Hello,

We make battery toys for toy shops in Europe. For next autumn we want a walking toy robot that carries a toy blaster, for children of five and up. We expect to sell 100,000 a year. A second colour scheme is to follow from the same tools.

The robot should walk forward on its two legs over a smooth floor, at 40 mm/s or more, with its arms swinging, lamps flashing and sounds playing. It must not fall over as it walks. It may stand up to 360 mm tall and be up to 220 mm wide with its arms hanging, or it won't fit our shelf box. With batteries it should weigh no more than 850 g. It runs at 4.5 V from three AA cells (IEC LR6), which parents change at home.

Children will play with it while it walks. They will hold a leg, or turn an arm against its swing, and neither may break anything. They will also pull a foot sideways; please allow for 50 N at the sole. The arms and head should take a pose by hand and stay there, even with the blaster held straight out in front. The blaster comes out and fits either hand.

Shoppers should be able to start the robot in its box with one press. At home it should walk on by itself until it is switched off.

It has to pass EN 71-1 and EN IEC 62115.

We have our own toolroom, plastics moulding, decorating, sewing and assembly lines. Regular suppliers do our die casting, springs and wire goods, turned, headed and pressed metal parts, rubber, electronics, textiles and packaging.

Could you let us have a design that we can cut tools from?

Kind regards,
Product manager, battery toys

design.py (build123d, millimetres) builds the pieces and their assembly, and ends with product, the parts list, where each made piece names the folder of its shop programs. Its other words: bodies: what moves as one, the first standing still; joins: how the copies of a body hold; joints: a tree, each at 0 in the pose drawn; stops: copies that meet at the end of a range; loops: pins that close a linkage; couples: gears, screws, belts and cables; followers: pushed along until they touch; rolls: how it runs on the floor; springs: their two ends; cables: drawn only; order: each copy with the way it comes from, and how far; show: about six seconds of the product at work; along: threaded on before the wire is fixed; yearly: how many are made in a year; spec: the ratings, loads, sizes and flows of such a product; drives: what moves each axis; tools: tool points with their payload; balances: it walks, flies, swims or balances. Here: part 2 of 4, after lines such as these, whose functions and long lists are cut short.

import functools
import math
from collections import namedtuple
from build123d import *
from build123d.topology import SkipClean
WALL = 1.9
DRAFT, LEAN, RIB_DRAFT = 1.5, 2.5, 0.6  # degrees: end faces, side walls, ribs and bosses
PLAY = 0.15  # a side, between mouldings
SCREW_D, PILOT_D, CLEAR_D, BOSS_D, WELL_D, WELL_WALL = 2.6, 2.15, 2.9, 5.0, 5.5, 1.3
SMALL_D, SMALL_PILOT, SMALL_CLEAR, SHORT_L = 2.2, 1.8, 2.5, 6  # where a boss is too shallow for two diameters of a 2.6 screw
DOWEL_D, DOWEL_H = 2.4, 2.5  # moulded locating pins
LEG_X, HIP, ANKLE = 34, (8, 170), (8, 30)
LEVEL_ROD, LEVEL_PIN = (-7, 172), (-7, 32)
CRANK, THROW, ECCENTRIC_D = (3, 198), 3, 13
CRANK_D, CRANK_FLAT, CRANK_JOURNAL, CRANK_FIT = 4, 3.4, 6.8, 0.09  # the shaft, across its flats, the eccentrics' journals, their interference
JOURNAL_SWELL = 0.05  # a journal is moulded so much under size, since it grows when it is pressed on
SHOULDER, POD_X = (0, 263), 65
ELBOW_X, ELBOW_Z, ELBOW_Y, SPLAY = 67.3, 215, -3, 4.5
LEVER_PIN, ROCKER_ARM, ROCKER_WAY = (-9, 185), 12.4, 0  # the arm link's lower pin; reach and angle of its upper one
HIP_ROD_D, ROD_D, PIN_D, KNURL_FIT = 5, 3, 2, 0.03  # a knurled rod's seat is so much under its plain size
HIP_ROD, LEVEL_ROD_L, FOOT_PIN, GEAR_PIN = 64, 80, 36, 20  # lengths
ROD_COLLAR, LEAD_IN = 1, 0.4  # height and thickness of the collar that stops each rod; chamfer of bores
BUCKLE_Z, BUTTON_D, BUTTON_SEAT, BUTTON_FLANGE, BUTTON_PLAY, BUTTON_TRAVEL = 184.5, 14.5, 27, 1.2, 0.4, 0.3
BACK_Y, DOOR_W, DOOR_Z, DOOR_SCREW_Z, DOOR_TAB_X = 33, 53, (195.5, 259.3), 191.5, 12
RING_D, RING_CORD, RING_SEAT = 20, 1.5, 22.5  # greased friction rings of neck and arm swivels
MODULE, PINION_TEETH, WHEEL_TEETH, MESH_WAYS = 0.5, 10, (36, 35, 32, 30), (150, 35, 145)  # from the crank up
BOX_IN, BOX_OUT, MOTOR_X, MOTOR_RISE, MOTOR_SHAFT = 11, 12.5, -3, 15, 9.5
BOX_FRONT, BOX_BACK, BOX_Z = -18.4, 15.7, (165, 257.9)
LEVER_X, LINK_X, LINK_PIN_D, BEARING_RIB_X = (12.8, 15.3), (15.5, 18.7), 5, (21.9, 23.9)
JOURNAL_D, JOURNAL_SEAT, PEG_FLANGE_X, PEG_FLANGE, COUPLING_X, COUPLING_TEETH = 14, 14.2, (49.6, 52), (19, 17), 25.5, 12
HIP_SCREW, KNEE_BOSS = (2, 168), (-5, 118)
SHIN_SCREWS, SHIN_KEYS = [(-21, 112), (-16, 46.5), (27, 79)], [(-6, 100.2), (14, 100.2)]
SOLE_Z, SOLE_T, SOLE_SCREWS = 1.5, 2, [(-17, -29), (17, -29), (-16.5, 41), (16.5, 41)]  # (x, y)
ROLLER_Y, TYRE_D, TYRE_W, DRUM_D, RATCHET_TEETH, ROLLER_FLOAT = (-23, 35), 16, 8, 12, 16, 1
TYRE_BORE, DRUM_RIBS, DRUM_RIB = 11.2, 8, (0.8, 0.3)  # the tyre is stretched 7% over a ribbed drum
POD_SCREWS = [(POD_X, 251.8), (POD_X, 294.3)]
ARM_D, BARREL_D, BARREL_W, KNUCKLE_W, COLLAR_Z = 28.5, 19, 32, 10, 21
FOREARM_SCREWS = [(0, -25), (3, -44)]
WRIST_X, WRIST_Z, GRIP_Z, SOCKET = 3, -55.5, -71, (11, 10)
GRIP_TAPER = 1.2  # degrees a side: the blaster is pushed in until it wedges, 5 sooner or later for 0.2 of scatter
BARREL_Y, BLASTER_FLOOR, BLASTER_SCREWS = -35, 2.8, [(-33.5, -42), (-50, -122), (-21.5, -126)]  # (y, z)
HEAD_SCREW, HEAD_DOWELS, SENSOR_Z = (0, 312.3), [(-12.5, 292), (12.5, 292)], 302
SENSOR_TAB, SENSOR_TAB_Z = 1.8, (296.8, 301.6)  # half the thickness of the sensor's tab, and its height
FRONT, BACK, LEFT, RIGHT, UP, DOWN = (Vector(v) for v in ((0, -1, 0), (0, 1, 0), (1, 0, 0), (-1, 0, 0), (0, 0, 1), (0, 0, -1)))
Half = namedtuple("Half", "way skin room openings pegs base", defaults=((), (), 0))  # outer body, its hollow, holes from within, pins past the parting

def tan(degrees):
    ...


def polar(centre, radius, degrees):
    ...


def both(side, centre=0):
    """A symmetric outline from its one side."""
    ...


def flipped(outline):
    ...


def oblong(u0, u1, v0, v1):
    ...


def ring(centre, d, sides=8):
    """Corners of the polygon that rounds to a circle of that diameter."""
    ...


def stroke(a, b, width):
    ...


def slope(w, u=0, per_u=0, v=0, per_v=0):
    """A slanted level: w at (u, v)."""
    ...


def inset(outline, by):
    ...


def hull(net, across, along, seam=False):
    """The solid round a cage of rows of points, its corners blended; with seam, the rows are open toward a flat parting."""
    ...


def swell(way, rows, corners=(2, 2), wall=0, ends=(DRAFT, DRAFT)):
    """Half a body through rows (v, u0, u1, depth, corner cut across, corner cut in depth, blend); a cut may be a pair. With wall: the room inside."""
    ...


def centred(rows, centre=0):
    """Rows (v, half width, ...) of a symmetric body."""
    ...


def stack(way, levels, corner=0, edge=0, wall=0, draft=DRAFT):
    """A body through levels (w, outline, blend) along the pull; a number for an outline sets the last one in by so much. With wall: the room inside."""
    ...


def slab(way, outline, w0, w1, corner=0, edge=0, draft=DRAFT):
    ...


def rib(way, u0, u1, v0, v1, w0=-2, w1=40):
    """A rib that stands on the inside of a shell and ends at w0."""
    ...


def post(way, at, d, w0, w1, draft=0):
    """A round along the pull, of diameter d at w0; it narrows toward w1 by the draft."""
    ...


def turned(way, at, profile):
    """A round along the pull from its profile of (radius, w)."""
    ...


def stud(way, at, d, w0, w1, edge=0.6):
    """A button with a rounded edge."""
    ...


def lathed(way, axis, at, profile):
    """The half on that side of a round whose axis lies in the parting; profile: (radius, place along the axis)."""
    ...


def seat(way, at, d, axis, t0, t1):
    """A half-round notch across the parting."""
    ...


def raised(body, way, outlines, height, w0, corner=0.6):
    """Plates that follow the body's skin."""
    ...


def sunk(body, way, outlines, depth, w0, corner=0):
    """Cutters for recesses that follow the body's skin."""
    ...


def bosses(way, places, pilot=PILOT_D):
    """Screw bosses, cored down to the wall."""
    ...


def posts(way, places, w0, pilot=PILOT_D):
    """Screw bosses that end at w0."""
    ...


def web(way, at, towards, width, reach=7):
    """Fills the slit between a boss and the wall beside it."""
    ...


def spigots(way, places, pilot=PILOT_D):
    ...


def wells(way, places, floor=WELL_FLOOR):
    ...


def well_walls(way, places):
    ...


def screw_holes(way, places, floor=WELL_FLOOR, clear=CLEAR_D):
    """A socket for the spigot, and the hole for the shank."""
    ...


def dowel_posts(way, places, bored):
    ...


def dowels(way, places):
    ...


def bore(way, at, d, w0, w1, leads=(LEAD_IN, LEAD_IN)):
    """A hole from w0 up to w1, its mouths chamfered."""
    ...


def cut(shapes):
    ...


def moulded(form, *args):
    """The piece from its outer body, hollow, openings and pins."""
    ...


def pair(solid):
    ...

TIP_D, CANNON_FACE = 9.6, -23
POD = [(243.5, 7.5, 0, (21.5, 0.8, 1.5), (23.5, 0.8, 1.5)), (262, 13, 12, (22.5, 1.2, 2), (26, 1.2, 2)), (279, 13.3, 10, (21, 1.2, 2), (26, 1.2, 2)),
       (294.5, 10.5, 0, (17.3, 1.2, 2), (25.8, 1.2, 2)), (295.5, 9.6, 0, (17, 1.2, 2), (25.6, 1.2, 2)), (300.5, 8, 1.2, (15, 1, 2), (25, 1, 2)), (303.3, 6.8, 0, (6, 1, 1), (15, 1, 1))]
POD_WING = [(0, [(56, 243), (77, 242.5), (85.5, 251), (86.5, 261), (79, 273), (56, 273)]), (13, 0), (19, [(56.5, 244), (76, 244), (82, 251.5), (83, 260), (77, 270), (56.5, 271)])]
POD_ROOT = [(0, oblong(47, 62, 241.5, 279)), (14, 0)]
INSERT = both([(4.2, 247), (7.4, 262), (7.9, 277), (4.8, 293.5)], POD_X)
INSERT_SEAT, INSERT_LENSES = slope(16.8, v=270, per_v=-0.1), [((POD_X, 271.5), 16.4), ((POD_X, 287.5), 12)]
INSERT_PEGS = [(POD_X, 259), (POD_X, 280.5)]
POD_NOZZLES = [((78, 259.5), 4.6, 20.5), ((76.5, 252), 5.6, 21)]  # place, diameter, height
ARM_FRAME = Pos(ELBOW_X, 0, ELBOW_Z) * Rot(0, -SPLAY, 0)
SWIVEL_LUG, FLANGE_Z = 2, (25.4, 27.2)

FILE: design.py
@functools.cache
def pod_half(way):
    way, r = Vector(way), RING_SEAT / 2
    rows = centred([(z, half, *(front if way == FRONT else back), blend) for z, half, blend, front, back in POD], POD_X)
    wing = POD_WING if way == FRONT else [POD_WING[0], (18, 0), (22, POD_WING[2][1])]
    with BuildPart() as skin:
        add([main := swell(way, rows, (1, 1)), stack(way, wing, 1, 0.8), stack(way, POD_ROOT, 1, 0.8),
             lathed(way, UP, (0, 0), [(0, COLLAR_Z - 0.5), (ARM_D / 2 + 0.1, COLLAR_Z + 0.3), (ARM_D / 2 + 0.5, COLLAR_Z + 12), (0, COLLAR_Z + 13)]).moved(ARM_FRAME),
             slab(way, [(76, 270), (81, 272), (80.5, 278), (76, 281)], 0, 2.5), slab(way, [(76, 238.5), (79.5, 238.5), (86.3, 248), (86, 254), (76, 254)], 0, 4.5)])  # with the two catches
        if way == FRONT:
            add([stud(way, at, d, 15, top) for at, d, top in POD_NOZZLES])
            cut([slab(way, inset(INSERT, -PLAY), INSERT_SEAT, 30, 2, draft=-DRAFT), *[post(way, at, d - 2.6, top - 0.6, 22) for at, d, top in POD_NOZZLES]])
        else:
            add(raised(main, way, [both([(4.5, 246), (9.6, 262), (9.8, 279), (5.3, 299.5)], POD_X)], 1, 10))  # back plate
            add(raised(main, way, [stroke((POD_X + a, z), (POD_X + b, z + h), 2) for a, z, b, h in ((-3, 259, 3, 5), (4, 267, -4, 12), (-3, 283, 3, 4))], 1.8, 10))
            cut(wells(way, POD_SCREWS))
    with BuildPart() as room:  # the hollow, with its ribs and bosses
        add([swell(way, rows, (1, 1), WALL), stack(way, wing, 1, wall=WALL), stack(way, POD_ROOT, 1, wall=WALL), lathed(way, UP, (0, 0), [(0, COLLAR_Z + 1.3), (r, COLLAR_Z + 2), (r, COLLAR_Z + 11), (0, COLLAR_Z + 12)]).moved(ARM_FRAME)])
        (x0, x1), z, high = PEG_FLANGE_X, SHOULDER[1], PEG_FLANGE[1] / 2
        mouth = (PEG_FLANGE[0] / 2 + 1) * tan(RIB_DRAFT)  # the drafted walls close on the flange's corners without play
        walls = [*[rib(way, *span, z - high - 1, z + high + 1) for span in ((x0 - 1.6, x0 - mouth), (x1 + mouth, x1 + 1.7))],
                 *[rib(way, 46, x1 + 1, z + s * (high + mouth), z + s * (high + 1.5)) for s in (-1, 1)]]  # pocket of the peg's flange
        if way == FRONT:
            walls += [slab(way, inset(INSERT, -3.5), lambda u, v: INSERT_SEAT(u, v) - 1.8, 30, 2, draft=-DRAFT), rib(way, -14, 14, FLANGE_Z[1] + 0.65, FLANGE_Z[1] + 2, SWIVEL_LUG).moved(ARM_FRAME)]  # floor of the recess, swivel stop
        cut(walls + (bosses if way == FRONT else well_walls)(way, POD_SCREWS))
    openings = [seat(way, (0, SHOULDER[1]), JOURNAL_SEAT, LEFT, 46, PEG_FLANGE_X[0] + 0.5), seat(way, (0, 0), RING_D + 0.3, UP, COLLAR_Z - 1, COLLAR_Z + 3).moved(ARM_FRAME)]
    if way == FRONT:
        return Half(way, skin.part, room.part, openings + [post(way, p, DOWEL_D + 0.2, 12.5, 19.5, RIB_DRAFT) for p in INSERT_PEGS], spigots(way, POD_SCREWS))
    return Half(way, skin.part, room.part, openings + screw_holes(way, POD_SCREWS))


@functools.cache
def pod_insert():
    def level(h):
        return lambda u, v: INSERT_SEAT(u, v) + h

    with BuildPart() as skin:
        add([slab(FRONT, INSERT, INSERT_SEAT, level(2), 2), stack(FRONT, [(level(1.5), both([(3.9, 247.4), (6.6, 261)], POD_X)), (slope(21.5, v=254, per_v=-0.12), both([(3.2, 248.2), (3.8, 254)], POD_X))])])
        for at, d in INSERT_LENSES:
            top = INSERT_SEAT(*at) + 6
            add(stud(FRONT, at, d - 1.4, top - 4.9, top, 1.4))
            cut(turned(FRONT, at, [(d * 0.15, top + 1), (d * 0.17, top - 0.5), (d * 0.27, top - 0.5), (d * 0.29, top + 1)]))
    with BuildPart() as room:  # the hollow, with its ribs and bosses
        add([post(FRONT, at, d - 5, 14, INSERT_SEAT(*at) + 4.2, DRAFT) for at, d in INSERT_LENSES])
    return Half(FRONT, skin.part, room.part, (), [post(FRONT, p, DOWEL_D, INSERT_SEAT(*p) + 1, INSERT_SEAT(*p) - 2) for p in INSERT_PEGS], INSERT_SEAT)


ELBOW = (ELBOW_Y, 0)
KNUCKLE_STOP, KNUCKLE_PEG, NECK_WALL, ARM_DOWELS = 5, 12, 3, [(-7.5, 14), (7.5, 14)]
ELBOW_CORD, ELBOW_SEAT, ELBOW_RING_X = 2, 15, 6.6  # greased friction rings on the knuckle's pegs


@functools.cache
def upper_arm_half(way):
    way, r = Vector(way), RING_D / 2
    low, high = FLANGE_Z
    profile = [(0, KNUCKLE_STOP - 0.75), (ARM_D / 2 - 0.3, KNUCKLE_STOP), (ARM_D / 2, COLLAR_Z - 0.6), (r, COLLAR_Z - 0.4), (r, low), (11.1, low + 0.1), (11.1, high), (0, high + 0.6)]
    with BuildPart() as skin:
        add([lathed(way, UP, (0, 0), profile), stud(way, ELBOW, BARREL_D - 0.6, 0, BARREL_W / 2 - 0.8, 1.5), stud(way, ELBOW, 12, 13, BARREL_W / 2, 0.5),
             slab(way, oblong(r - NECK_WALL + 0.3, 11, high - 1, high + 2.2), 0, SWIVEL_LUG, draft=0)])  # with the stop lug
    with BuildPart() as room:  # the hollow, with its ribs and bosses
        add(lathed(way, UP, (0, 0), [(0, KNUCKLE_STOP + 1.1), (ARM_D / 2 - 2.1, KNUCKLE_STOP + 1.8), (ARM_D / 2 - WALL, COLLAR_Z - 2.4), (r - NECK_WALL, COLLAR_Z - 2.2), (r - NECK_WALL, high + 1), (0, high + 1.5)]))
        cut([post(way, ELBOW, ELBOW_SEAT + 3, 0, 16, -RIB_DRAFT), *dowel_posts(way, ARM_DOWELS, way == RIGHT)])
    gap = KNUCKLE_W / 2 + 0.2
    openings = [turned(way, ELBOW, [(0, -1), (BARREL_D / 2 + 0.4, -1), (BARREL_D / 2 + 0.3, gap), (ELBOW_SEAT / 2 + 0.3, gap), (ELBOW_SEAT / 2, gap + 0.4), (ELBOW_SEAT / 2 - 0.03, ELBOW_RING_X + 1.4),
                                    (KNUCKLE_PEG / 2 + 0.1, ELBOW_RING_X + 1.4), (KNUCKLE_PEG / 2 + 0.03, BARREL_W / 2 - 2.4), (0, BARREL_W / 2 - 2.4)])]
    return Half(way, skin.part, room.part, openings, dowels(way, ARM_DOWELS) if way == LEFT else ())


FOREARM = [(WRIST_Z, -6.5, 13, (12, 4, 4), (12, 4, 4)), (-44, -9, 15, (14.5, 6, 6), (14.5, 6, 6)), (-36, -10, 16, (15.3, 7, 7), (16, 7, 7)), (-30.5, -16.5, 16, (16.5, 11, 9), (17.5, 9, 9)),
           (-17, -16.8, 16, (16.5, 10, 9), (18, 8, 8)), (-11, -13.5, 16, (15.3, 7, 6), (17.5, 5, 6))]
GUARD = [(-56, 12.5, 21.5, 10, 1, 2), (-53, 9, 22.5, 16, (2, 7), (2, 8)), (-40, 9, 24.8, 18.5, (2, 9), (2, 9), 6), (-20, 9.5, 25.3, 19.8, (2, 9), (2, 10), 3), (-10.5, 15.8, 25, 16.5, (1, 5), (1, 7)), (5.5, 19, 23, 8.8, 0.8, 1.5)]
STEM, STEM_Z = (-8, 5), (-13.3, -15.3)  # the knuckle's stem across, and its flange


@functools.cache
def forearm_half(way):
    way = Vector(way)
    rows = [(z, x0, x1, *(front if way == FRONT else back), 1 if k else 0) for k, (z, x0, x1, front, back) in enumerate(FOREARM)]
    lip = [(-14, -11.5, 18, 17, (4, 2), (6, 2)), (0.5, -10.5, 19.8, 16, (3, 2), (5, 3))]
    with BuildPart() as skin:
        add([main := swell(way, rows, (3, 4)), guard := swell(way, GUARD, (1.2, 1.2)), slab(way, [(15.5, -64), (21.5, -64), (22.8, -52), (15, -52)], 0, 9, 1, 0.6), *([swell(way, lip, (1, 2))] if way == BACK else [])])
        plate = (slab(LEFT, [(-11.5, -31), (11.5, -31), (12, -8), (8.5, -2), (-8.5, -2), (-12, -8)], 20, 30, 2, draft=0) & guard.translate(LEFT * 0.6)).solids()
        add([*plate, *[slab(way, oblong(21, 26.9 - max(z + 13, 0) * 0.15, z - 1.1, z + 1.1), 0, 9.5, 1.6, 0.7) for z in (-7.5, -12.3, -17.1, -21.9, -26.7)],  # ribbed plate of the guard
             *[slab(way, oblong(20, 23, z - 0.8, z + 0.8), 0, 6.5, 0.7) for z in (-57.5, -61.5)], *[slab(way, oblong(x, 0, z - 1.6, z + 1.6), 0, 9.5 - x / 5, 0.8) for x, z in ((-9.9, -43), (-8.8, -47), (-7.9, -51))]])  # tab and wrist bands
        add(raised(main, way, [[(-14.5, -17), (-7, -17), (-2, -23), (2.5, -33), (8, -38), (8, -41), (-7, -38), (-14.5, -30)]], 0.8, 6, 2))  # inner plate
        if way == FRONT:
            add(raised(main, way, [[(-11, -14.7), (-5.8, -14.7), (0.1, -21.7), (4.5, -31.6), (10, -36.4), (10, -37.8), (3.6, -32.3), (-0.8, -22.3), (-6.3, -15.8), (-11, -15.8)]], 0.6, 6, 2))  # the bead along it
            cut(sunk(main.translate(way * 0.8), way, [[(-12, -22), (-8.5, -22), (-6.5, -28.5), (-10, -28.5)]], 0.5, 8, 1.6))  # and its hollow
        cut(sunk(guard, way, [oblong(17, 21, z - 2.2, z + 2.2) for z in (-19, -27, -35)], 0.7, 8) + (wells(way, FOREARM_SCREWS) if way == BACK else []))
    with BuildPart() as room:  # the hollow, with its ribs and bosses
        add([swell(way, rows, (3, 4), WALL), swell(way, GUARD[1:-1] + [(-0.5, 17.8, 23.6, 10.8, (0.9, 2), (3, 4))], (1.2, 1.2), 1.7), slab(way, oblong(10, 19, -21, -13), -1, 10), slab(way, oblong(17, 20, -62.3, -49), -1, 7.2)])
        cut([rib(way, -7, 7, STEM_Z[1] - 1.6, STEM_Z[1] - 0.25), rib(way, -9, 9, WRIST_Z + 4.5, WRIST_Z + 5.8), *(bosses if way == FRONT else well_walls)(way, FOREARM_SCREWS)])  # with the seats of knuckle and wrist
    depth = -STEM[0] if way == FRONT else STEM[1]
    openings = [slab(way, oblong(-KNUCKLE_W / 2 - 0.2, KNUCKLE_W / 2 + 0.2, -14, -9), -1, depth + 0.1, draft=0.6), slab(way, oblong(WRIST_X - 5.2, WRIST_X + 5.2, WRIST_Z - 1, WRIST_Z + 3), -1, 6.1, draft=0.6)]
    if way == FRONT:
        return Half(way, skin.part, room.part, openings, spigots(way, FOREARM_SCREWS))
    return Half(way, skin.part, room.part, [*openings, slab(way, oblong(-17, 16.4, -10.3, 2), -1, 14.1, draft=0.6), *screw_holes(way, FOREARM_SCREWS)])


FINGERS = [-12.6, -4.2, 4.2, 12.6]
FIST_DOWELS = [(-7.5, GRIP_Z + 8), (7.5, GRIP_Z + 8)]


def tapered(y0, y1, grow):
    """The outline of socket and grip, which narrow toward the back."""
    return [(y, GRIP_Z + s * (SOCKET[1] / 2 + grow - y * tan(GRIP_TAPER))) for y, s in ((y0, -1), (y1, -1), (y1, 1), (y0, 1))]


@functools.cache
def fist_half(way):
    """The back of the hand (+x), or the thumb's side, about the middle of the socket."""
    way = Vector(way)
    wide, high = SOCKET[0] / 2, SOCKET[1] / 2
    palm = [(-17, GRIP_Z - 11), (17, GRIP_Z - 11), (17, GRIP_Z + 6), (11, WRIST_Z - 0.4), (-11, WRIST_Z - 0.4), (-17, GRIP_Z + 8)]
    forms = [([(0, palm), (7, 0), (11.5 if way == LEFT else 9, 2.5)], 3, 1)]
    forms += [([(0, oblong(y - 4.6, y + 4.6, GRIP_Z - 15.3, GRIP_Z - 3)), (7.5, 0, 3), (12.3, [(y - 3.6, GRIP_Z - 11), (y + 3.6, GRIP_Z - 11), (y + 3.6, GRIP_Z - 3.4), (y - 3.6, GRIP_Z - 3.4)])], 3, 1.5) for y in FINGERS]
    if way == LEFT:
        forms.append(([(0, [(-14, GRIP_Z - 3.5), (18.5, GRIP_Z - 3.5), (13, GRIP_Z + 12), (-10, GRIP_Z + 12)]), (slope(14.3, v=GRIP_Z, per_v=-0.15), 0)], 1.5, 0.8))  # knuckle plate
    else:
        forms.append(([(0, [(-19, GRIP_Z - 6.9), (-9.5, GRIP_Z - 6.9), (-4, GRIP_Z + 13.5), (-13, GRIP_Z + 13.5), (-19, GRIP_Z + 6)]), (10, 0, 3), (14.3, 2)], 3, 1))  # thumb
    x = WRIST_X * way.X
    with BuildPart() as skin:
        add([stack(way, levels, corner, edge) for levels, corner, edge in forms])
        add([slab(way, oblong(-6, 6, WRIST_Z - 2, WRIST_Z + 3), 0, 5 + x, draft=0.6), slab(way, oblong(-8.3, 8.3, WRIST_Z + 2.3, WRIST_Z + 4.2), 0, 5 + x, draft=0.6)])  # wrist and its flange
    with BuildPart() as room:  # the hollow, with its ribs and bosses
        add([stack(way, levels, corner, wall=1.7) for levels, corner, _ in forms])
        walls = tapered(-22, 22, 0.7)
        cut([*[slab(way, stroke(*ends, 1.6), -2, 40, draft=-RIB_DRAFT) for ends in (walls[:2], walls[2:])], *[rib(way, y - 1, y + 1, GRIP_Z - high - 0.5, GRIP_Z + high + 0.5) for y in ((-8.7,) if way == RIGHT else (-6, 6))],  # walls of the socket
             *dowel_posts(way, FIST_DOWELS, way == RIGHT), *[web(way, p, 270, 2.4, 2.4) for p in FIST_DOWELS]])
    openings = [slab(way, tapered(-21, 21, 0.05), -1, wide, draft=0.6), slab(way, oblong(-4.2, 4.2, WRIST_Z - 4, WRIST_Z + 5), -1, max(3.4 + x, 0.4))]
    if way == RIGHT:
        openings.append(slab(way, tapered(-8, 21, -0.1), 4, 16, draft=0.6))  # open between thumb and finger tips
    return Half(way, skin.part, room.part, openings, dowels(way, FIST_DOWELS) if way == LEFT else ())


MUZZLE_Z, CORE_D = -133, 9
BLASTER_SLOTS = [[(-36, -108), (-34, -108), (-33, -89.5), (-37.4, -89.5)], oblong(-37.3, -32.7, -128.5, -112.5)]


@functools.cache
def blaster_half(way):
    """As held, muzzle down, about its middle plane."""
    way = Vector(way)
    body = [(0, [(-44.5, MUZZLE_Z), (-25.5, MUZZLE_Z), (-24.5, -55), (-44, -55)]), (6.5, 0), (8.6, 1.3)]
    butt = [(0, [(-43, -60), (-24, -66), (-22.5, -49), (-28.5, -41), (-34, -25), (-50, -25), (-54, -32), (-52.5, -47)]), (7.3, 0), (9.3, 1.3)]
    tube = [(0, [(-33, MUZZLE_Z + 0.2), (-17, MUZZLE_Z + 0.2), (-16.5, -99), (-20, -93), (-33, -90)]), (3.5, 0, 2), (6.3, 2)]
    grip = [(0, tapered(-31, 16, 0.07)), (SOCKET[0] / 2 - 0.1, 0)]
    sight = [(0, [(-38, -128.8), (-38, -114.3), (-47, -116), (-55, -120), (-55, -124.5), (-49, -128)]), (5.6, 0)]
    disc = (-37, -50)
    with BuildPart() as skin:
        add([stack(way, body, 0.8), stack(way, butt, 1.2), stack(way, tube, 1.5, 0.8), stack(way, grip, 1, draft=0.6), stack(way, sight, 2, 0.6),
             turned(way, disc, [(0, 7), (9.8, 7), (9.5, 9.6), (5, 11.5), (3.6, 11.5), (3.4, 11), (2.4, 11), (2.2, 11.7), (0, 11.7)])])
        add([lathed(way, UP, (-52, 0), [(0, -52), (3, -50), (4.8, -46), (4.8, -43.5), (4.2, -43.2), (4.2, -42.5), (4.8, -42.2), (4.6, -33), (2, -28), (0, -27.5)]),  # scope
             lathed(way, UP, (-44.5, 0), [(0, -103), (3, -101), (5, -97), (5, -79), (3, -75), (0, -73)]),  # pump
             *[lathed(way, UP, (-44.5, z), [(0, -0.8), (5.3, -0.7), (5.8, 0), (5.3, 0.7), (0, 0.8)]) for z in (-95.5 + 2.5 * k for k in range(7))],
             *[slab(way, oblong(-25, -15.9, z - 0.9, z + 0.9), 0, 6.2, 0.8, 0.5) for z in (-102, -105.5, -109)]])
        add([*[slab(way, oblong(-30.5, -27.5, z - 3.2, z + 3.2), 7, 9.6, 1.4, 0.6) for z in (-99, -107, -115, -123)], slab(way, [(-41.5, -84), (-32, -84), (-28, -87), (-27.5, -63), (-41.5, -63)], 7.5, 9.2, 0.6),
             *[slab(way, oblong(-41.8, -40.4, z0, z1), 7.5, 9.1, 0.6) for z0, z1 in ((-108, -92), (-128, -113))], *[slab(way, oblong(y - 0.6, y + 0.6, -77, -70), 8.5, 9.7) for y in (-30, -32.3, -34.6)]])
        cut([post(way, (y, -29.5), 3, 8.7, 11) for y in (-38, -46.5)] + (wells(way, BLASTER_SCREWS, BLASTER_FLOOR) if way == LEFT else []))
    with BuildPart() as room:  # the hollow, with its ribs and bosses
        add([*[stack(way, levels, 0.8, wall=1.7) for levels in (body, butt, tube, sight)], stack(way, grip, 1, wall=1.7, draft=0.6)])
        cut([*(well_walls(way, BLASTER_SCREWS) if way == LEFT else bosses(way, BLASTER_SCREWS, SMALL_PILOT)), rib(way, -44, -26, -87.6, -86.2, w1=9), *[web(way, BLASTER_SCREWS[k], a, 3.6, 6) for k, angles in enumerate(((20,), (110, 180, 250), (0,))) for a in angles]])
    openings = [seat(way, (BARREL_Y, 0), 7.8, UP, MUZZLE_Z - 1, MUZZLE_Z + 3), *[slab(way, o, 5, 9.6, 0.8, draft=0.6) for o in BLASTER_SLOTS]]
    if way == LEFT:
        return Half(way, skin.part, room.part, openings + screw_holes(way, BLASTER_SCREWS, BLASTER_FLOOR, SMALL_CLEAR))
    return Half(way, skin.part, room.part, openings, spigots(way, BLASTER_SCREWS, SMALL_PILOT))


# ---------------------------------------------------------------- legs (the left one is drawn, at mid stride, about its middle plane)
THIGH = [(93, -12, 20, 10.3, 2, 2), (108, -12.6, 21.5, 10.8, 3, 3), (126, -15, 23, 13.5, (5, 4), (5, 4), 8), (146, -18.5, 26, 15.3, (7, 6), (7, 6), 10), (165, -19, 27, 15, (7, 7), (7, 7), 6),
         (176, -16, 24, 12.5, (6, 7), (6, 6), 3), (181.5, -10, 19, 6.5, 4, 3, 1.5), (183.5, -2, 13, 3, 2, 1.5)]
THIGH_WING = [(0, [(-10, 180), (18, 180), (22, 150), (15, 137), (-7, 137), (-14, 150)]), (10, [(-9.5, 178.5), (17.5, 178.5), (21.5, 150), (14.5, 138), (-6.5, 138), (-13.5, 150)]),
              (slope(22.7, v=172, per_v=0.08), [(-5, 172), (12, 172), (13, 151.5), (10, 147), (-2, 147), (-6, 151.5)])]
THIGH_PLATE = [(0, oblong(-6, 15, 125.5, 146.5)), (slope(17.3, v=146, per_v=0.11), 1)]
THIGH_DOWELS, SPIGOT_ROD_D, SPIGOT_SCREW_D, HIP_FLOOR = [(17, 150), (17, 125)], 9, 5.2, 1.3
LEVEL_LINK_T, LEVEL_LINK_W, LEVEL_EYE, LEVEL_BOSS, LEVEL_FUNNEL, FORK_Z = 3.2, 7.4, ROD_D + 0.08, (8.8, 8), 1.8, 160  # the fork holds the link's eye in line with its rod
KEY_HOLE = {LEFT: 3.45, RIGHT: 5.05}  # for the shin's posts


def on_seam(body, out, outlines, height, w0):
    """Plates on the front or back of a leg shell, which run across its parting."""
    return [s for o in outlines for s in (slab(out, o, w0, 60, 0.8, draft=0) & body.translate(out * height)).solids()]


def spigot_pair(way, grow, w0, w1, draft=0):
    return [post(way, HIP, SPIGOT_ROD_D + grow, w0, w1, draft), post(way, HIP_SCREW, SPIGOT_SCREW_D + grow, w0, w1, draft), slab(way, stroke(HIP, HIP_SCREW, 4.8 + grow), w0, w1, draft=draft)]


@functools.cache
def thigh_half(way):
    way = Vector(way)
    outer, rod_stop = way == LEFT, post(way, LEVEL_ROD, ROD_D, LEVEL_ROD_L / 2 - LEG_X + 1, 30, -RIB_DRAFT)
    with BuildPart() as skin:
        add([main := swell(way, THIGH, (4, 4)), stud(way, KNEE_BOSS, 11, 8, 16.5, 1), stack(way, THIGH_WING if outer else THIGH_PLATE, 1.5, 0.8)])
        add(on_seam(main, FRONT, [both([(0, 130.8), (8.5, 131), (10.3, 150), (10, 164), (7, 167), (0, 167.2)])], 1, 5) + on_seam(main, BACK, [both([(0, 108.8), (7.5, 109), (9, 134), (0, 134.2)])], 2, 12) + on_seam(main, BACK, [both([(0, 138.8), (9, 139), (11, 150), (11, 166), (0, 166.2)])], 1.2, 12))  # front and rear plates
        add(on_seam(main, FRONT, [both([(7.8, 132), (5, 151.5)])], 1.9, 5) + on_seam(main, FRONT, [oblong(-4, 4, z - 1, z + 1) for z in (135, 139.5, 144, 148.5)], 2.7, 5)
            + on_seam(main, FRONT, [oblong(-4.4, 4.4, z - 1, z + 1) for z in (155, 159, 163)], 1.9, 5)
            + on_seam(main, BACK, [oblong(-5.5, 5.5, z - 0.9, z + 0.9) for z in (114.5, 119, 123.5, 128)], 2.9, 12))  # their ribs
        if outer:
            cut(wells(way, [HIP_SCREW], HIP_FLOOR) + [post(way, KNEE_BOSS, 6, 16, 18)])
        else:
            cut(wells(way, [KNEE_BOSS]) + spigot_pair(way, 0.1, HIP_FLOOR, 18, -RIB_DRAFT))
    with BuildPart() as room:  # the hollow, with its ribs and bosses
        add([swell(way, THIGH, (4, 4), WALL), post(way, KNEE_BOSS, 7.5, 6, 14.2, DRAFT), stack(way, THIGH_WING if outer else THIGH_PLATE, 1.5, wall=WALL)])
        cut([*dowel_posts(way, THIGH_DOWELS, not outer), *(bosses(way, [KNEE_BOSS]) + well_walls(way, [HIP_SCREW]) + [rod_stop] if outer else well_walls(way, [KNEE_BOSS]) + spigot_pair(way, 2.8, -2, 18, -RIB_DRAFT))])
        y, gap = LEVEL_ROD[0], LEVEL_LINK_W / 2 + 0.9
        cut(rib(way, -20, y + gap + 2, FORK_Z - 0.6, FORK_Z + 0.6) - slab(way, oblong(y - gap, y + gap, FORK_Z - 3, FORK_Z + 3), -1, LEVEL_LINK_T / 2 + 0.5, draft=8))
    openings = [post(way, HIP_SCREW, CLEAR_D, -0.5, HIP_FLOOR + 0.2), slab(way, oblong(-2.5, 9.5, 91, 97), -1, 2.5), *[post(way, p, KEY_HOLE[way], 6, 11.5) for p in SHIN_KEYS]]
    if outer:
        return Half(way, skin.part, room.part, openings, spigots(way, [KNEE_BOSS]) + dowels(way, THIGH_DOWELS))
    y, z = LEVEL_ROD
    return Half(way, skin.part, room.part, [*openings, *screw_holes(way, [KNEE_BOSS]), slab(way, oblong(y - 2.4, y + 2.4, z - 4, z + 4), 4, 16, 2, draft=0.6)])

SHIN = [(45, -12.5, 30, 18, (10, 4), (9, 4)), (66, -15.5, 31, 17.5, (11, 4), (9.5, 4)), (86, -19.3, 29, 17.8, (11, 4), (9.8, 4)), (99, -20, 26.5, 17.8, (10, 4), (9.8, 4))]
CALF = [(63.5, 2, 32, 16.2, 2, 2), (70, -0.5, 38, 24.2, (6, 5), (7, 5), 0.8), (74, -1, 38.5, 25.9, (6, 5), (8, 6), 0.8), (87, -1, 39, 25.9, (6, 5), (8, 6), 0.8), (95.5, -2, 29, 20, (4, 3), (4, 3))]
KNEE_BAND = [(93.5, -20, 27.5, 20.5, (6, 3), (6, 3)), (96, -21, 28.5, 22.8, (7, 4), (7, 4), 1), (103.5, -20, 27.5, 22.8, (7, 4), (7, 4), 1.5), (106.5, -17, 25, 18.5, (4, 3), (4, 3))]
KNEE_PLATE = [(85.5, -22.3, -13, 5.5, (0.8, 1), (2, 1)), (91, -25, -11, 14.5, (4, 2), (9, 2), 0.8), (100, -28.5, -10, 20.8, (7, 3), (13, 2), 3), (107, -30, -13.2, 20.5, (6.5, 2), (13, 2), 4),
              (118.5, -28.6, -15, 16.8, (5, 1.5), (9, 1.5)), (119.5, -28, -15.5, 14.5, (4, 1.5), (7, 1.5)), (129.5, -24.8, -17.5, 9.5, (2, 1), (4, 1))]
CUFF = [(0, [(-28, 43.8), (-27.5, 49.5), (-13, 54), (29, 54), (41, 40), (39.5, 35), (15, 23), (2, 23)]), (16.5, [(-27, 43.9), (-26.3, 48.5), (-12, 52.5), (28, 52.5), (40.3, 40), (39, 35.2), (15, 23.2), (2, 23.2)], 2),
        (27.3, [(-12, 34), (-10, 40), (2, 43), (23, 43), (34.5, 38.5), (34, 34.5), (15, 24), (2, 24)])]
CUFF_WAY = [(-1, [(-26, 15), (-25.7, 47.7), (-12, 50), (27, 50), (38.3, 39), (38.5, 15)]), (15.3, [(-25, 15), (-24.6, 46.9), (-11.5, 49.5), (26.5, 49.5), (37.9, 39), (38.1, 15)], 2),
            (25.2, [(-10.5, 15), (-9.5, 38.5), (2, 41.2), (22.5, 41.2), (33, 37), (33.2, 15)])]
ANKLE_BOSS_D, ANKLE_BOSS, ANKLE_PIN = 17, {LEFT: 32.3, RIGHT: 29.5}, 50


@functools.cache
def shin_half(way):
    way = Vector(way)
    outer, boss = way == LEFT, ANKLE_BOSS[way]
    forms = [(SHIN, (3, 2)), (CALF, (1.2, 1.2)), (KNEE_BAND, (2, 2)), (KNEE_PLATE, (1.2, 4))]
    column, calf, _, knee = bodies = [swell(way, rows, corners) for rows, corners in forms]
    with BuildPart() as skin:
        add([*bodies, cuff := stack(way, CUFF, 2, 1), stud(way, ANKLE, ANKLE_BOSS_D, 22, boss, 1),
             slab(way, [(26, 60), (35, 60.8), (41, 70), (41, 81), (26, 83)], 0, 7.5, 1.5, 0.8), roll := slab(way, [(25, 47), (35, 49.5), (39.3, 56), (37, 63), (25, 63)], 0, 6, [0, 3, 4, 3, 0], 1)])  # with tendon and its roll
        add(on_seam(roll, BACK, [oblong(-4.4, 4.4, z - 0.7, z + 0.7) for z in (52.5, 55.5, 58.5)], 0.7, 33))  # its ribs
        add(on_seam(knee, FRONT, [both([(0, 96.4), (7, 96.6), (15, 104), (14.5, 110), (11, 117.4), (0, 117.6)])], 0.6, 19))  # field of the knee plate
        add(on_seam(knee, FRONT, [both([(6, 103), (9.5, 107), (6.5, 111.5)])], 1.2, 15) + on_seam(column, FRONT, [oblong(-5, 5, 53, 86.5)], 0.7, 5)
            + on_seam(knee, FRONT, [oblong(-4.3, 4.3, z - 0.6, z + 0.6) for z in (87.5, 90, 92.5, 95, 122, 124.5, 127)], 0.6, 15) + on_seam(cuff, FRONT, [oblong(-2.5, 2.5, 45, 52)], 0.6, 14))  # badge, ridge, ribs
        add(raised(column, way, [[(-15, 71), (-10.5, 71), (-12.6, 84), (-17.3, 84)], [(-12.3, 55.5), (-8, 55.5), (-10.2, 69.5), (-14.6, 69.5)]], 0.8, 3)
            + raised(calf, way, [oblong(0.8, 4.6, z - 0.6, z + 0.6) for z in (74, 76.5, 79, 81.5, 84, 86.5)], 0.9, 12, 0))  # side plates, louvres
        if outer:
            add(stud(way, (-9, 37.5), 3.5, 24, 27.9, 0.8))
        cut([turned(way, ANKLE, [(1.5, boss + 1.5), (1.7, boss - 0.6), (5.8, boss - 0.6), (6.2, boss + 1.5)]), *([] if outer else wells(way, SHIN_SCREWS))])
    with BuildPart() as room:  # the hollow, with its ribs and bosses
        add([*[swell(way, rows, corners, WALL) for rows, corners in forms], stack(way, CUFF_WAY, 2, draft=0.6), post(way, ANKLE, 13.4, 20, boss - 2.4, DRAFT), slab(way, [(25, 62.5), (34, 62.7), (39.1, 70.6), (39.1, 79.3), (25, 80.5)], -1, 5.6, 1.5), slab(way, [(24, 45), (33.8, 51), (37.2, 56.3), (34, 65), (24, 65)], -1, 4.2, 2)])
        cut([*(bosses if outer else well_walls)(way, SHIN_SCREWS), *dowel_posts(way, SHIN_KEYS, not outer),
             *[rib(way, y - 0.6, y + 0.6, *span, slope(10.55, v=93, per_v=0.033)) for y, z in SHIN_KEYS for span in ([(92, 107)] if outer else [(92, z - 1.8), (z + 1.8, 107)])],  # the posts' gussets
             web(way, SHIN_SCREWS[1], 108, 3.8) if outer else web(way, SHIN_SCREWS[0], 15, 5.5, 8), turned(way, ANKLE, [(ROD_D / 2 + 0.1, 19.4), (3, 19.4), (3.2, 32), (0, 32), (0, ANKLE_PIN / 2 + 0.3), (ROD_D / 2 + 0.01, ANKLE_PIN / 2 + 0.3)])])
    openings = [slab(way, oblong(-13, 21.9, 103, 108.5), -1, 10.95, draft=3)]
    if outer:
        return Half(way, skin.part, room.part, openings, spigots(way, SHIN_SCREWS) + dowels(way, SHIN_KEYS))
    return Half(way, skin.part, room.part, openings + screw_holes(way, SHIN_SCREWS))


# The foot is drawn as seen from above: (x, y).
TOE = [(SOLE_Z, both([(19, -48), (28.3, -34), (30, -12), (28.5, 6)])), (5.5, 0), (15.5, both([(17.5, -41.5), (25.5, -30), (27.8, -12), (26, 4.5)])), (16, both([(16, -39.5), (24.5, -29), (27.1, -12), (25.5, 4.3)])),
       (31, both([(15, -21), (20, -18), (22.3, -10), (20.5, 3)]))]
HEEL = [(SOLE_Z, both([(22.5, -6), (23, 24), (26, 30), (24, 50)])), (11, 0.6), (29.5, both([(19, -4), (19, 22), (19, 27), (17.5, 35)]))]
INSTEP = [(20, both([(15.3, -21.5), (15.3, -16), (18.8, -11), (18.8, 27)])), (33, 0), (39, both([(14.5, -19), (14.5, -14.5), (17.5, -10), (17.5, 19)]))]
SPUR = [(SOLE_Z, both([(17, 40), (16, 59)])), (9, 0.3), (20, both([(15.5, 41), (14.5, 51)]))]
HEEL_STEP = [(SOLE_Z, oblong(-13.5, 13.5, 28, 46)), (23, 0), (27, oblong(-12.5, 12.5, 29, 42.5))]
FOOT_FORMS = [(TOE, [1.5, 7, 9, 1, 1, 9, 7, 1.5]), (HEEL, 1.5), (INSTEP, 1.5), (SPUR, 1.5), (HEEL_STEP, 1.5)]
AXLE_Z, AXLE_L, CHEEK_X = 7.7, 22, (8.2, 10.2)


@functools.cache
def foot():
    toe, heel, *_ = bodies = [stack(UP, levels, corners, 0.6) for levels, corners in FOOT_FORMS]
    with BuildPart() as skin:
        add([*bodies, stack(UP, [(8, both([(5.5, -45.8), (4.5, -35)])), (19.5, both([(3.6, -41), (3.4, -35.5)]))], 0.6)])  # with the toe catch
        add(raised(toe, UP, [ring(p, 3.6) for p in ((-7.5, -29), (7.5, -29), (0, -24.5), (0, -33))], 0.8, 10, 3)
            + raised(toe, UP, [f(oblong(8, 14.5, -38.5, -33.5)) for f in (list, flipped)], 1.4, 10))  # rivets and toe plates
        add([slab(UP, f(o), 10, 25, 0.6, draft=0.6) & toe.translate(UP * 2.2) for o in ([(18, -17), (24.5, -26), (26.6, -12), (18, -12)], oblong(18, 25.6, -3, -0.5)) for f in (list, flipped)])  # side plates
        add(raised(toe, UP, [f(stroke((17, -34), (17.5, -22), 1.4)) for f in (list, flipped)], 1.3, 10))  # rails
        add(pair(stack(UP, [(SOLE_Z, [(22, 32), (26.9, 32), (25.5, 46), (21, 46)]), (11, 0), (14.5, [(22.4, 32.6), (24.8, 32.6), (23.3, 44.5), (21.5, 44.5)])], 0.8)))  # heel pads
        add([slab(UP, oblong(-12, 12, 55, 60.2 - k * 0.5), SOLE_Z, 3.8 + 2.2 * k) for k in range(3)])  # heel ribs, stepped so that they draw
    with BuildPart() as room:  # the hollow, with its ribs and bosses
        add([stack(UP, levels, corners, wall=WALL) for levels, corners in FOOT_FORMS])
        cut([*posts(UP, SOLE_SCREWS, SOLE_Z + SOLE_T + 2.5), *[s for y in ROLLER_Y for s in pair(rib(UP, *CHEEK_X, y - 5, y + 4, AXLE_Z + PIN_D / 2 + 0.05, 38))],  # the axles bear on these ribs
             *pair(rib(UP, 2.05, 3.55, LEVEL_PIN[0] - 6, ANKLE[0] + 5, 25.5, 40))])  # cheeks of the levelling link
    arch = hull([[Vector(x, y, z) for y, z in ((6.5, 0), (7, 9), (21, 9), (29, 0))] for x in (15, 31)], [0] * 4, [0, 0])
    return Half(UP, skin.part, room.part, [*pair(arch), slab(UP, oblong(-1.9, 1.9, LEVEL_PIN[0] - 5.5, LEVEL_PIN[0] + 5.5), 35, 40, draft=0.6)], (), SOLE_Z)


# ---------------------------------------------------------------- small outer pieces
HOOK_Y = 29.6, 30.9


def make_battery_door():
    (low, high), face = DOOR_Z, BACK_Y + 2
    with BuildPart() as door:
        add([slab(BACK, oblong(-DOOR_W / 2, DOOR_W / 2, low, high), BACK_Y, face, 1.5), slab(BACK, oblong(-4.2, 4.2, DOOR_SCREW_Z - 3.8, low + 2), BACK_Y, face - 0.1, 2.5)])
        add(slab(BACK, oblong(-24.5, 24.5, low + 2, high - 2), face - 0.5, face + 0.8, 1))
        cut(slab(BACK, oblong(-23, 23, low + 3.5, high - 3.5), face - 0.1, face + 1, 1, draft=-DRAFT))
        plates = [oblong(-9, 9, 241, 252), oblong(-7, 7, 223, 238), both([(12, 203), (16, 209), (7, 219)]), *[f(o) for o in ([(11, 221), (19, 214), (19, 243), (11, 238)], [(17, 254), (21.5, 249.5), (21.5, 254)]) for f in (list, flipped)]]
        add([*[slab(BACK, o, face - 0.5, face + 0.7, 0.6) for o in plates], *[stud(BACK, (x, 246), 1.6, face - 0.5, face + 0.6, 0.4) for x in (-19, -14, 14, 19)]])  # relief
        cut(slab(BACK, oblong(-6.5, 6.5, 243, 250), face + 0.2, face + 1, 0.6, draft=-DRAFT))
        for x in (-DOOR_TAB_X, DOOR_TAB_X):  # hooks
            add([stack(BACK, [(HOOK_Y[0], oblong(x - 2.95, x + 2.95, high - 1.35, high + 0.1)), (BACK_Y + 0.3, oblong(x - 3, x + 3, high - 1.5, high + 0.04))], draft=0), slab(BACK, oblong(x - 2.9, x + 2.9, high - 1, high + 1.3), *HOOK_Y, draft=0)])
        cut(post(BACK, (0, DOOR_SCREW_Z), CLEAR_D, BACK_Y - 1, face + 1))
    return door.part.clean()


def make_belt_button():
    """Along z, the flange's front in z = 0."""
    back, face = -BUTTON_FLANGE, 6.3
    with BuildPart() as button:
        add(turned(UP, (0, 0), [(0, back), (1.5, back), (1.6, face - 1.6), (5.6, face - 1.6), (5.75, back), (8.3, back), (8.3, 0), (BUTTON_D / 2, 0), (BUTTON_D / 2 - 0.1, face - 0.6), (BUTTON_D / 2 - 0.7, face), (0, face)]))
        with BuildSketch(Plane.XY.offset(face - 0.2)):
            Polygon(*[polar((0, 0), r, 90 + 120 * k + a) for k in range(3) for r, a in ((6, -6), (6, 6), (2, 60))], align=None)
        extrude(amount=0.7)
    return button.part.clean()


SWITCH_KNOB, SLIDER_Y = 2.6, (26.3, 27.8)


def make_switch_slider():
    with BuildPart() as slider:
        add([slab(BACK, oblong(-4.6, 4.6, -3.2, 3.2), *SLIDER_Y, draft=0), slab(BACK, oblong(-2.55, 2.55, -1.85, 1.85), SLIDER_Y[1] - 0.2, 31.3, draft=0.6)])
        cut([slab(BACK, oblong(-SWITCH_KNOB / 2, SWITCH_KNOB / 2, -0.9, 0.9), SLIDER_Y[0] - 1, 28.7, draft=0), *[slab(BACK, oblong(x - 0.3, x + 0.3, -3, 3), 31, 32, draft=0) for x in (-1, 1)]])
    return slider.part.clean()


SENSOR_AT = 24.4, 305


def make_head_sensor():
    z = SENSOR_Z
    with BuildPart() as sensor:
        add(turned(FRONT, SENSOR_AT, [(0, 3.5), (2.1, 3.5), (2.3, -7), (3.6, -7), (3.8, 0), (3.7, 5), (3.2, 6), (2, 6), (1.8, 5.5), (1.2, 5.5), (0.9, 6.4), (0, 6.4)]))
        add([slab(way, oblong(20.8, 23.7, z - 6, z + 0.4), 0, 3, 0.6) for way in (FRONT, BACK)])
        add(slab(FRONT, oblong(17.5, 21.5, SENSOR_TAB_Z[0] + 0.05, SENSOR_TAB_Z[1] - 0.05), 0.05 - SENSOR_TAB, SENSOR_TAB - 0.05, draft=0))  # tab
    return sensor.part.clean()


TIP_SPIGOT = 3


def make_cannon_tip():
    """Along z, its shoulder in z = 0."""
    with BuildPart() as tip:
        with BuildSketch(Plane.XZ):
            with BuildLine():
                Polyline((TIP_D / 2 - 0.15, 5.3), (TIP_D / 2, 0), (3.6, 0), (3.55, -TIP_SPIGOT), (1.62, -TIP_SPIGOT), (1.53, 5.2), (0, 5.2), (0, 7.8), (2.6, 7.5))
                ThreePointArc((2.6, 7.5), (4, 6.8), (TIP_D / 2 - 0.15, 5.3))
            make_face()
        revolve(axis=Axis.Z)
    return tip.part.clean()


CORE_TOP, CORE_BORE = 45, [(0, -3.3), (2.3, -3.3), (2.8, 45), (0, 45)]


def make_blaster_core():
    """Along z, the blaster's muzzle face in z = 0."""
    with BuildPart() as core:
        add(turned(UP, (0, 0), [(0, -5.3), (4.8, -5), (5.9, -3.8), (6.1, -0.15), (3.8, -0.05), (3.8, 1.9), (CORE_D / 2 + 0.5, 2), (CORE_D / 2 + 0.5, 3.5), (CORE_D / 2, 4), (CORE_D / 2, CORE_TOP - 0.1), (2.7, CORE_TOP), (0, CORE_TOP)]))
        cut(turned(UP, (0, 0), CORE_BORE).translate((0, 0, 0.1)))
    return core.part.clean()


@functools.cache
def make_elbow_knuckle():
    """Its eye lies flush in the barrel; heel and stem end the swing against the upper arm."""
    half, (top, bottom) = KNUCKLE_W / 2, STEM_Z
    stem = [(STEM[0], 0), (STEM[0], top), (STEM[0] - 2.5, top), (STEM[0] - 2.5, bottom), (STEM[1] + 2.5, bottom), (STEM[1] + 2.5, top), (STEM[1], top), (STEM[1], -4), (12, 1), (12, KNUCKLE_STOP - 0.1), (ELBOW_Y, KNUCKLE_STOP - 1)]
    pockets = [(STEM[0] + 1.8, bottom + 1.8), (STEM[1] - 1.8, bottom + 1.8), (STEM[1] - 1.8, -5), (0, -7.8), (STEM[0] + 1.8, -8)], [(5, -1.7), (10.2, 2), (10.2, 3.1), (4.6, 2.8)]
    with BuildPart() as knuckle:
        for way in (LEFT, RIGHT):
            add([post(way, ELBOW, BARREL_D - 0.2, 0, half, 1), slab(way, stem, 0, half - 0.05, draft=0.6)])
            add(turned(way, ELBOW, [(0, 1), (KNUCKLE_PEG / 2, 1), (KNUCKLE_PEG / 2, half), (KNUCKLE_PEG / 2 - 0.07, 11.5), (KNUCKLE_PEG / 2 - 0.5, 12), (0, 12)]))
            cut([post(way, ELBOW, KNUCKLE_PEG - 3, 1, 13, -RIB_DRAFT), *[slab(way, o, 1, 6, 0.6, draft=-1) for o in pockets]])
    return knuckle.part.clean()


def ankle_cores():
    """The two side cores that form the foot's pin holes."""
    return [(post(way, ANKLE, ROD_D + 0.1, 0, 40).fuse(post(way, LEVEL_PIN, ROD_D - KNURL_FIT, 0, 40), slab(way, oblong(-11, 12, 26, 36), 36, 42, draft=0)), way) for way in (LEFT, RIGHT)]


@functools.cache
def make_foot():
    with BuildPart() as shell:
        add(moulded(foot), clean=False)
        cut([steel for steel, _ in ankle_cores()])
    return shell.part.clean()


RATCHET_X, RATCHET_R, ROLLER_END, SOLE_HEAD_Z, PAWL_T = (4.4, 7.2), (5.5, 6.9), CHEEK_X[0] - 0.25, SOLE_Z + 2.6, 1.2
PAWL_LAND, PAWL_RAMP, RATCHET_LAND, RATCHET_PHASE = 0.4, (1.3, 2), 3, 7  # the fixed tooth's tip, and its ramp forward and up; degrees of a roller's tooth


def sole_cores():
    """Cored from below: the rollers' windows, up to the fixed teeth, and the screws' wells."""
    return [*[slab(UP, oblong(-TYRE_W / 2 - 0.6, RATCHET_X[1] + 0.6, y - 9.9, y + 7.9), 0, AXLE_Z - PAWL_T / 2, draft=0.6) for y in ROLLER_Y], *[post(UP, p, WELL_D, 0, SOLE_HEAD_Z, RIB_DRAFT) for p in SOLE_SCREWS]]


@functools.cache
def make_sole():
    top, slot = SOLE_Z + SOLE_T, PIN_D / 2 + 0.05
    with BuildPart() as sole:
        outline = both([(17.7, -45.8), (25.8, -33.5), (27.3, -12), (26.3, 3.8), (14.5, 3.8), (14.5, 31), (23.7, 31), (22, 47.8), (14.2, 47.8), (13.9, 56.8)])
        corners = [1.5, 7, 9, 1, 1, 1, 1, 1.5, 1, 1.5]
        add(slab(UP, outline, SOLE_Z, top, corners + corners[::-1], draft=0))
        add([post(UP, p, WELL_D + 2.8, top - 0.5, top + 2.5, DRAFT) for p in SOLE_SCREWS])
        add([slab(DOWN, oblong(x - 0.8, x + 0.8, -45, -41), -top + 1, -SOLE_Z + 0.9) for x in (3 * k - 10.5 for k in range(8))])  # toe ribs
        add([s for y in ROLLER_Y for s in pair(slab(UP, oblong(CHEEK_X[0], CHEEK_X[1], y - 6, y + 5), top - 0.5, AXLE_Z + slot, draft=0.6))])  # cheeks of the axles, greased
        for y in ROLLER_Y:  # the fixed tooth, in front of the roller: flat below to lock it, ramped above to throw it clear
            tip, land = y - RATCHET_R[1] - 0.12, AXLE_Z - PAWL_T / 2 + PAWL_LAND
            levels = [(top - 0.5, oblong(*RATCHET_X, y - 12.5, tip)), (land, 0), (land + PAWL_RAMP[1], oblong(*RATCHET_X, y - 12.5, tip - PAWL_RAMP[0]))]
            add(stack(UP, levels, draft=0.6))
        cut([slab(UP, oblong(-12, 12, y - ROLLER_FLOAT - slot, y + slot), AXLE_Z - slot, 10, draft=0) for y in ROLLER_Y])
        cut(sole_cores() + [post(UP, p, CLEAR_D, 0, 8) for p in SOLE_SCREWS])
    return sole.part.clean()


@functools.cache
def make_ratchet_roller():
    """Along z. Each saw tooth has a radial face that locks, and a ramp of 60 degrees behind it."""
    (low, high), end, (root, tip), pitch = RATCHET_X, ROLLER_END, RATCHET_R, 360 / RATCHET_TEETH
    with BuildPart() as roller:
        add(turned(UP, (0, 0), [(1.08, -end), (2.1, -end), (2.25, low), (4.4, low), (4.55, -TYRE_W / 2), (DRUM_D / 2 - 0.08, -TYRE_W / 2), (DRUM_D / 2, low), (root - 0.3, low), (root - 0.3, high),
                                (2.2, high), (2.2, end), (1.04, end), (PIN_D / 2 - 0.01, low), (PIN_D / 2 - 0.01, -1)]))
        with BuildSketch(Plane.XY.offset(low)):
            Polygon(*[polar((0, 0), radius, RATCHET_PHASE + k * pitch + a) for k in range(RATCHET_TEETH) for radius, a in ((root, 0), (tip, 0), (tip, RATCHET_LAND))], align=None)
            Circle(root - 1, mode=Mode.SUBTRACT)
        extrude(amount=high - low)
        wide, proud = DRUM_RIB
        ridge = slab(DOWN, oblong(DRUM_D / 2 - 0.5, DRUM_D / 2 + proud, -wide / 2, wide / 2), -low, TYRE_W / 2 - 0.8, draft=0.6)
        add([ridge.rotate(Axis.Z, RATCHET_PHASE + 5 + 360 * k / DRUM_RIBS) for k in range(DRUM_RIBS)])
    return roller.part.clean()


def make_tyre():
    with BuildPart() as tyre:
        Cylinder(TYRE_D / 2, TYRE_W)
        chamfer(tyre.edges().filter_by(GeomType.CIRCLE), 0.4)
        Hole(TYRE_BORE / 2)
    return tyre.part


# ---------------------------------------------------------------- drive
ROCKER_PIN = polar(SHOULDER, ROCKER_ARM, ROCKER_WAY)
SHAFTS = [CRANK]  # crank, third, second and crown gear
for wheel, towards in zip(WHEEL_TEETH, MESH_WAYS):
    SHAFTS.append(polar(SHAFTS[-1], MODULE * (wheel + PINION_TEETH) / 2, towards))
MOTOR_AT = SHAFTS[3][0], SHAFTS[3][1] + MOTOR_RISE
SHIFT, BACKLASH, GEAR_BORE = 0.25, 0.07, PIN_D + 0.1
THIRD_HUB = 1.5
CROWN_X, SECOND_X, THIRD_X = (-7.5, -6.25, -1.9), (-4.4, -2.4, 0.9), (-1.7, 0.3, 7.2)  # back and face of the wheel, end of the pinion
CLUTCH_X, OUTPUT_X, CLIP_X, CLUTCH_TOOTH, SPRING_SINK = (1.1, 3.0), (3.9, 6.4), 10.1, (0.8, 45), 1
CLIP_T, END_FLOAT = 0.6, 0.2
ECCENTRIC_X = CLIP_X + CLIP_T, BOX_OUT + END_FLOAT, LEVER_X[1]  # end of the journal, back and face of the disc
COUPLING_TOOTH, DOG_T, JOURNAL_X, SPINDLE_D, SPINDLE_TIP = (0.7, 55), 2, 41, 8, (5.6, 14.6)
KEY_W, KEY_R, DOG_HUB = 2.4, 5.2, (10.6, 5)  # four keys on the spindle, in the slots of the dog's hub
BOX = [(-11.8, 168), (-9, BOX_Z[0]), (12, BOX_Z[0]), (13.5, 172), (BOX_BACK, 190), (BOX_BACK, BOX_Z[1]), (BOX_FRONT, BOX_Z[1]), (BOX_FRONT, 197), (-11.8, 184)]


def gear_face(teeth, shift):
    """Involute teeth of 20 degrees; one points along +x."""
    pitch, angle = MODULE * teeth / 2, math.radians(20)
    base, root, tip = pitch * math.cos(angle), pitch + MODULE * (shift - 1.25), pitch + MODULE * (shift + 1)
    thick = (MODULE * (math.pi / 2 + 2 * shift * math.tan(angle)) - BACKLASH) / (2 * pitch) + math.tan(angle) - angle

    def point(k, r, side):
        roll = math.acos(min(base / r, 1))
        return polar((0, 0), r, 360 * k / teeth + side * math.degrees(thick - math.tan(roll) + roll))

    start, edges = max(base, root), []
    for k in range(teeth):
        edges += [Edge.make_three_point_arc(*(point(k, r, side) for r in (start, (start + tip) / 2, tip))) for side in (-1, 1)]
        edges += [Edge.make_line(point(k, tip, -1), point(k, tip, 1)), Edge.make_line(point(k, root, 1), point(k + 1, root, -1))]
        edges += [Edge.make_line(point(k, root, side), point(k, start, side)) for side in (-1, 1) if root < base]
    return Face(Wire(edges))


def spur(teeth, z0, z1):
    return Solid.extrude(gear_face(teeth, SHIFT if teeth == PINION_TEETH else -SHIFT).translate((0, 0, z0)), (0, 0, z1 - z0))


def face_teeth(count, sections, z_root, z_tip, phase=0):
    """Radial teeth on a face; sections: (radius, width at the root, width at the tip)."""
    sunk_by = math.copysign(0.1, z_root - z_tip)
    tooth = hull([[Vector(r, y, z) for y, z in ((-a / 2, z_root + sunk_by), (-a / 2, z_root), (-b / 2, z_tip), (b / 2, z_tip), (a / 2, z_root), (a / 2, z_root + sunk_by))] for r, a, b in sections], [0] * 6, [0, 0])
    return [tooth.rotate(Axis.Z, 360 * (k + phase) / count) for k in range(count)]


def dog_teeth(tooth, z_root, sense, phase):
    height, flank = tooth
    widths = [(r, math.pi * r / COUPLING_TEETH - 0.04) for r in (4.7, 6.7)]
    return face_teeth(COUPLING_TEETH, [(r, w + (height + 0.1) * tan(flank), w - (height - 0.1) * tan(flank)) for r, w in widths], z_root, z_root + sense * height, phase)


def make_motor_pinion():
    with BuildPart() as pinion:
        add(spur(PINION_TEETH, 0, 4.5))
        cut(bore(UP, (0, 0), PIN_D - 0.05, 0, 4.5, (0, 0.3)))
    return pinion.part.clean()


def make_crown_gear():
    back, face, end = CROWN_X
    with BuildPart() as gear:
        add([post(UP, (0, 0), 17.5, back, face), spur(PINION_TEETH, face, end)])
        add(face_teeth(WHEEL_TEETH[3], [(7.35, 1.05, 0.4), (8.6, 1.68, 0.2)], face, face + 1.1))
        cut(post(UP, (0, 0), GEAR_BORE, back - 1, end + 1))
    return gear.part.clean()


def make_second_gear():
    back, face, end = SECOND_X
    with BuildPart() as gear:
        add([spur(WHEEL_TEETH[2], back, face), spur(PINION_TEETH, face, end)])
        cut(post(UP, (0, 0), GEAR_BORE, back - 1, end + 1))
    return gear.part.clean()


def make_third_gear():
    (back, face, end), neck = THIRD_X, OUTPUT_X[0] - 1.1
    with BuildPart() as gear:
        add([post(UP, (0, 0), 4.4, back - THIRD_HUB, back), spur(WHEEL_TEETH[1], back, face), post(UP, (0, 0), 6.6, face, neck, DRAFT), spur(PINION_TEETH, neck, end)])
        cut([post(UP, (0, 0), GEAR_BORE, back, back - 2, -RIB_DRAFT), post(UP, (0, 0), GEAR_BORE, back, end + 1, -0.55)])
    return gear.part.clean()


def make_output_gear():
    with BuildPart() as gear:
        add([spur(WHEEL_TEETH[0], *OUTPUT_X), *dog_teeth(CLUTCH_TOOTH, OUTPUT_X[0], -1, 0)])
        cut([bore(UP, (0, 0), CRANK_D + 0.12, OUTPUT_X[0], 9, (0.2, 0)), post(UP, (0, 0), 6, OUTPUT_X[1] - SPRING_SINK, 9)])
    return gear.part.clean()


def keyed_bore(z0, z1):
    """The tight seat on the crankshaft, its flat toward +y and its lead-in at z0."""
    flat = CRANK_FLAT - CRANK_D / 2 - CRANK_FIT / 2
    land = hull([[Vector(x, y, z) for y, z in ((flat + LEAD_IN, z0), (flat, z0 + LEAD_IN), (flat, z1), (CRANK_D, z1), (CRANK_D, z0))] for x in (-CRANK_D, CRANK_D)], [0] * 5, [0, 0])
    return bore(UP, (0, 0), CRANK_D - CRANK_FIT, z0, z1, (LEAD_IN, 0)) - land


def make_clutch_hub():
    with BuildPart() as hub:
        add([post(UP, (0, 0), 14.4, *CLUTCH_X), post(UP, (0, 0), 7, CLUTCH_X[0], OUTPUT_X[0] - 0.1), *dog_teeth(CLUTCH_TOOTH, CLUTCH_X[1], 1, 0.5)])
        cut(keyed_bore(CLUTCH_X[0], 9))
    return hub.part.clean()


CLIP_GROOVE, ROD_POINT = (3.2, 0.65), 0.3  # for DIN 6799 3.2; the chamfer of every rod
COLLAR_X = 0.1 - BOX_OUT, 0.1 - BOX_OUT + ROD_COLLAR
ROD_SEAT = 5  # in each wall of the gearbox


def rod_profile(d, length, collar=False):
    r, end = d / 2, length / 2
    step = [(r, COLLAR_X[0]), (r + ROD_COLLAR, COLLAR_X[0]), (r + ROD_COLLAR, COLLAR_X[1]), (r, COLLAR_X[1])] if collar else []
    return [(0, -end), (r - ROD_POINT, -end), (r, ROD_POINT - end), *step, (r, end - ROD_POINT), (r - ROD_POINT, end), (0, end)]


def rod(d, length, collar=False):
    """Along z, about its middle."""
    return round_part(rod_profile(d, length, collar))  # knurls are drawn plain


def make_hip_rod():
    """Knurled beside its collar, in the right half of the gearbox."""
    return rod(HIP_ROD_D, HIP_ROD, collar=True)


def make_levelling_rod():
    """Knurled beside its collar, in the right half of the gearbox."""
    return rod(ROD_D, LEVEL_ROD_L, collar=True)


def make_ankle_pin():
    return rod(ROD_D, ANKLE_PIN)


def make_foot_pin():
    """Knurled only at +z, the end that goes in last, so that its plain shank passes the levelling link's eye."""
    return rod(ROD_D, FOOT_PIN)


CRANK_FLATS = (-LEVER_X[1], -ECCENTRIC_X[0]), (CLUTCH_X[0], LEVER_X[1])


def make_crankshaft():
    """Both flats face +y. Their ends stop the right eccentric and the clutch hub; the clip stops the left eccentric."""
    with BuildPart() as shaft:
        add(rod(CRANK_D, 2 * LEVER_X[1]))
        cut(turned(UP, (0, 0), oblong(CLIP_GROOVE[0] / 2, CRANK_D, ECCENTRIC_X[0] - CLIP_GROOVE[1], ECCENTRIC_X[0])))
        cut([slab(UP, oblong(-CRANK_D, CRANK_D, CRANK_FLAT - CRANK_D / 2, CRANK_D), *span, draft=0) for span in CRANK_FLATS])
    return shaft.part.clean()


GATE_PIT_D, GATE_PIT, ECCENTRIC_GATE, LEVER_GATE = 3.6, 0.6, (1.8, 3.9), (6.5, 181)  # the gates' stubs stay below the running faces


def make_eccentric():
    """Its throw is square to the flat, so that two alike, back to back, stand 180 degrees apart; its journal is the crank's bearing."""
    (end, back, face), journal = ECCENTRIC_X, (CRANK_JOURNAL - JOURNAL_SWELL) / 2
    with BuildPart() as eccentric:
        with BuildSketch(Plane.XY.offset(back)):
            with Locations((THROW, 0)):
                Circle(ECCENTRIC_D / 2)
        extrude(amount=face - back)
        chamfer(eccentric.edges().sort_by(Axis.Z)[-1], 0.3)
        add(turned(UP, (0, 0), [(0, end), (journal - 0.3, end), (journal, end + 0.3), (journal, back), (0, back)]))
        cut([keyed_bore(end, face + 1), post(UP, ECCENTRIC_GATE, 2.4, face, face - GATE_PIT, 10)])
    return eccentric.part.clean()
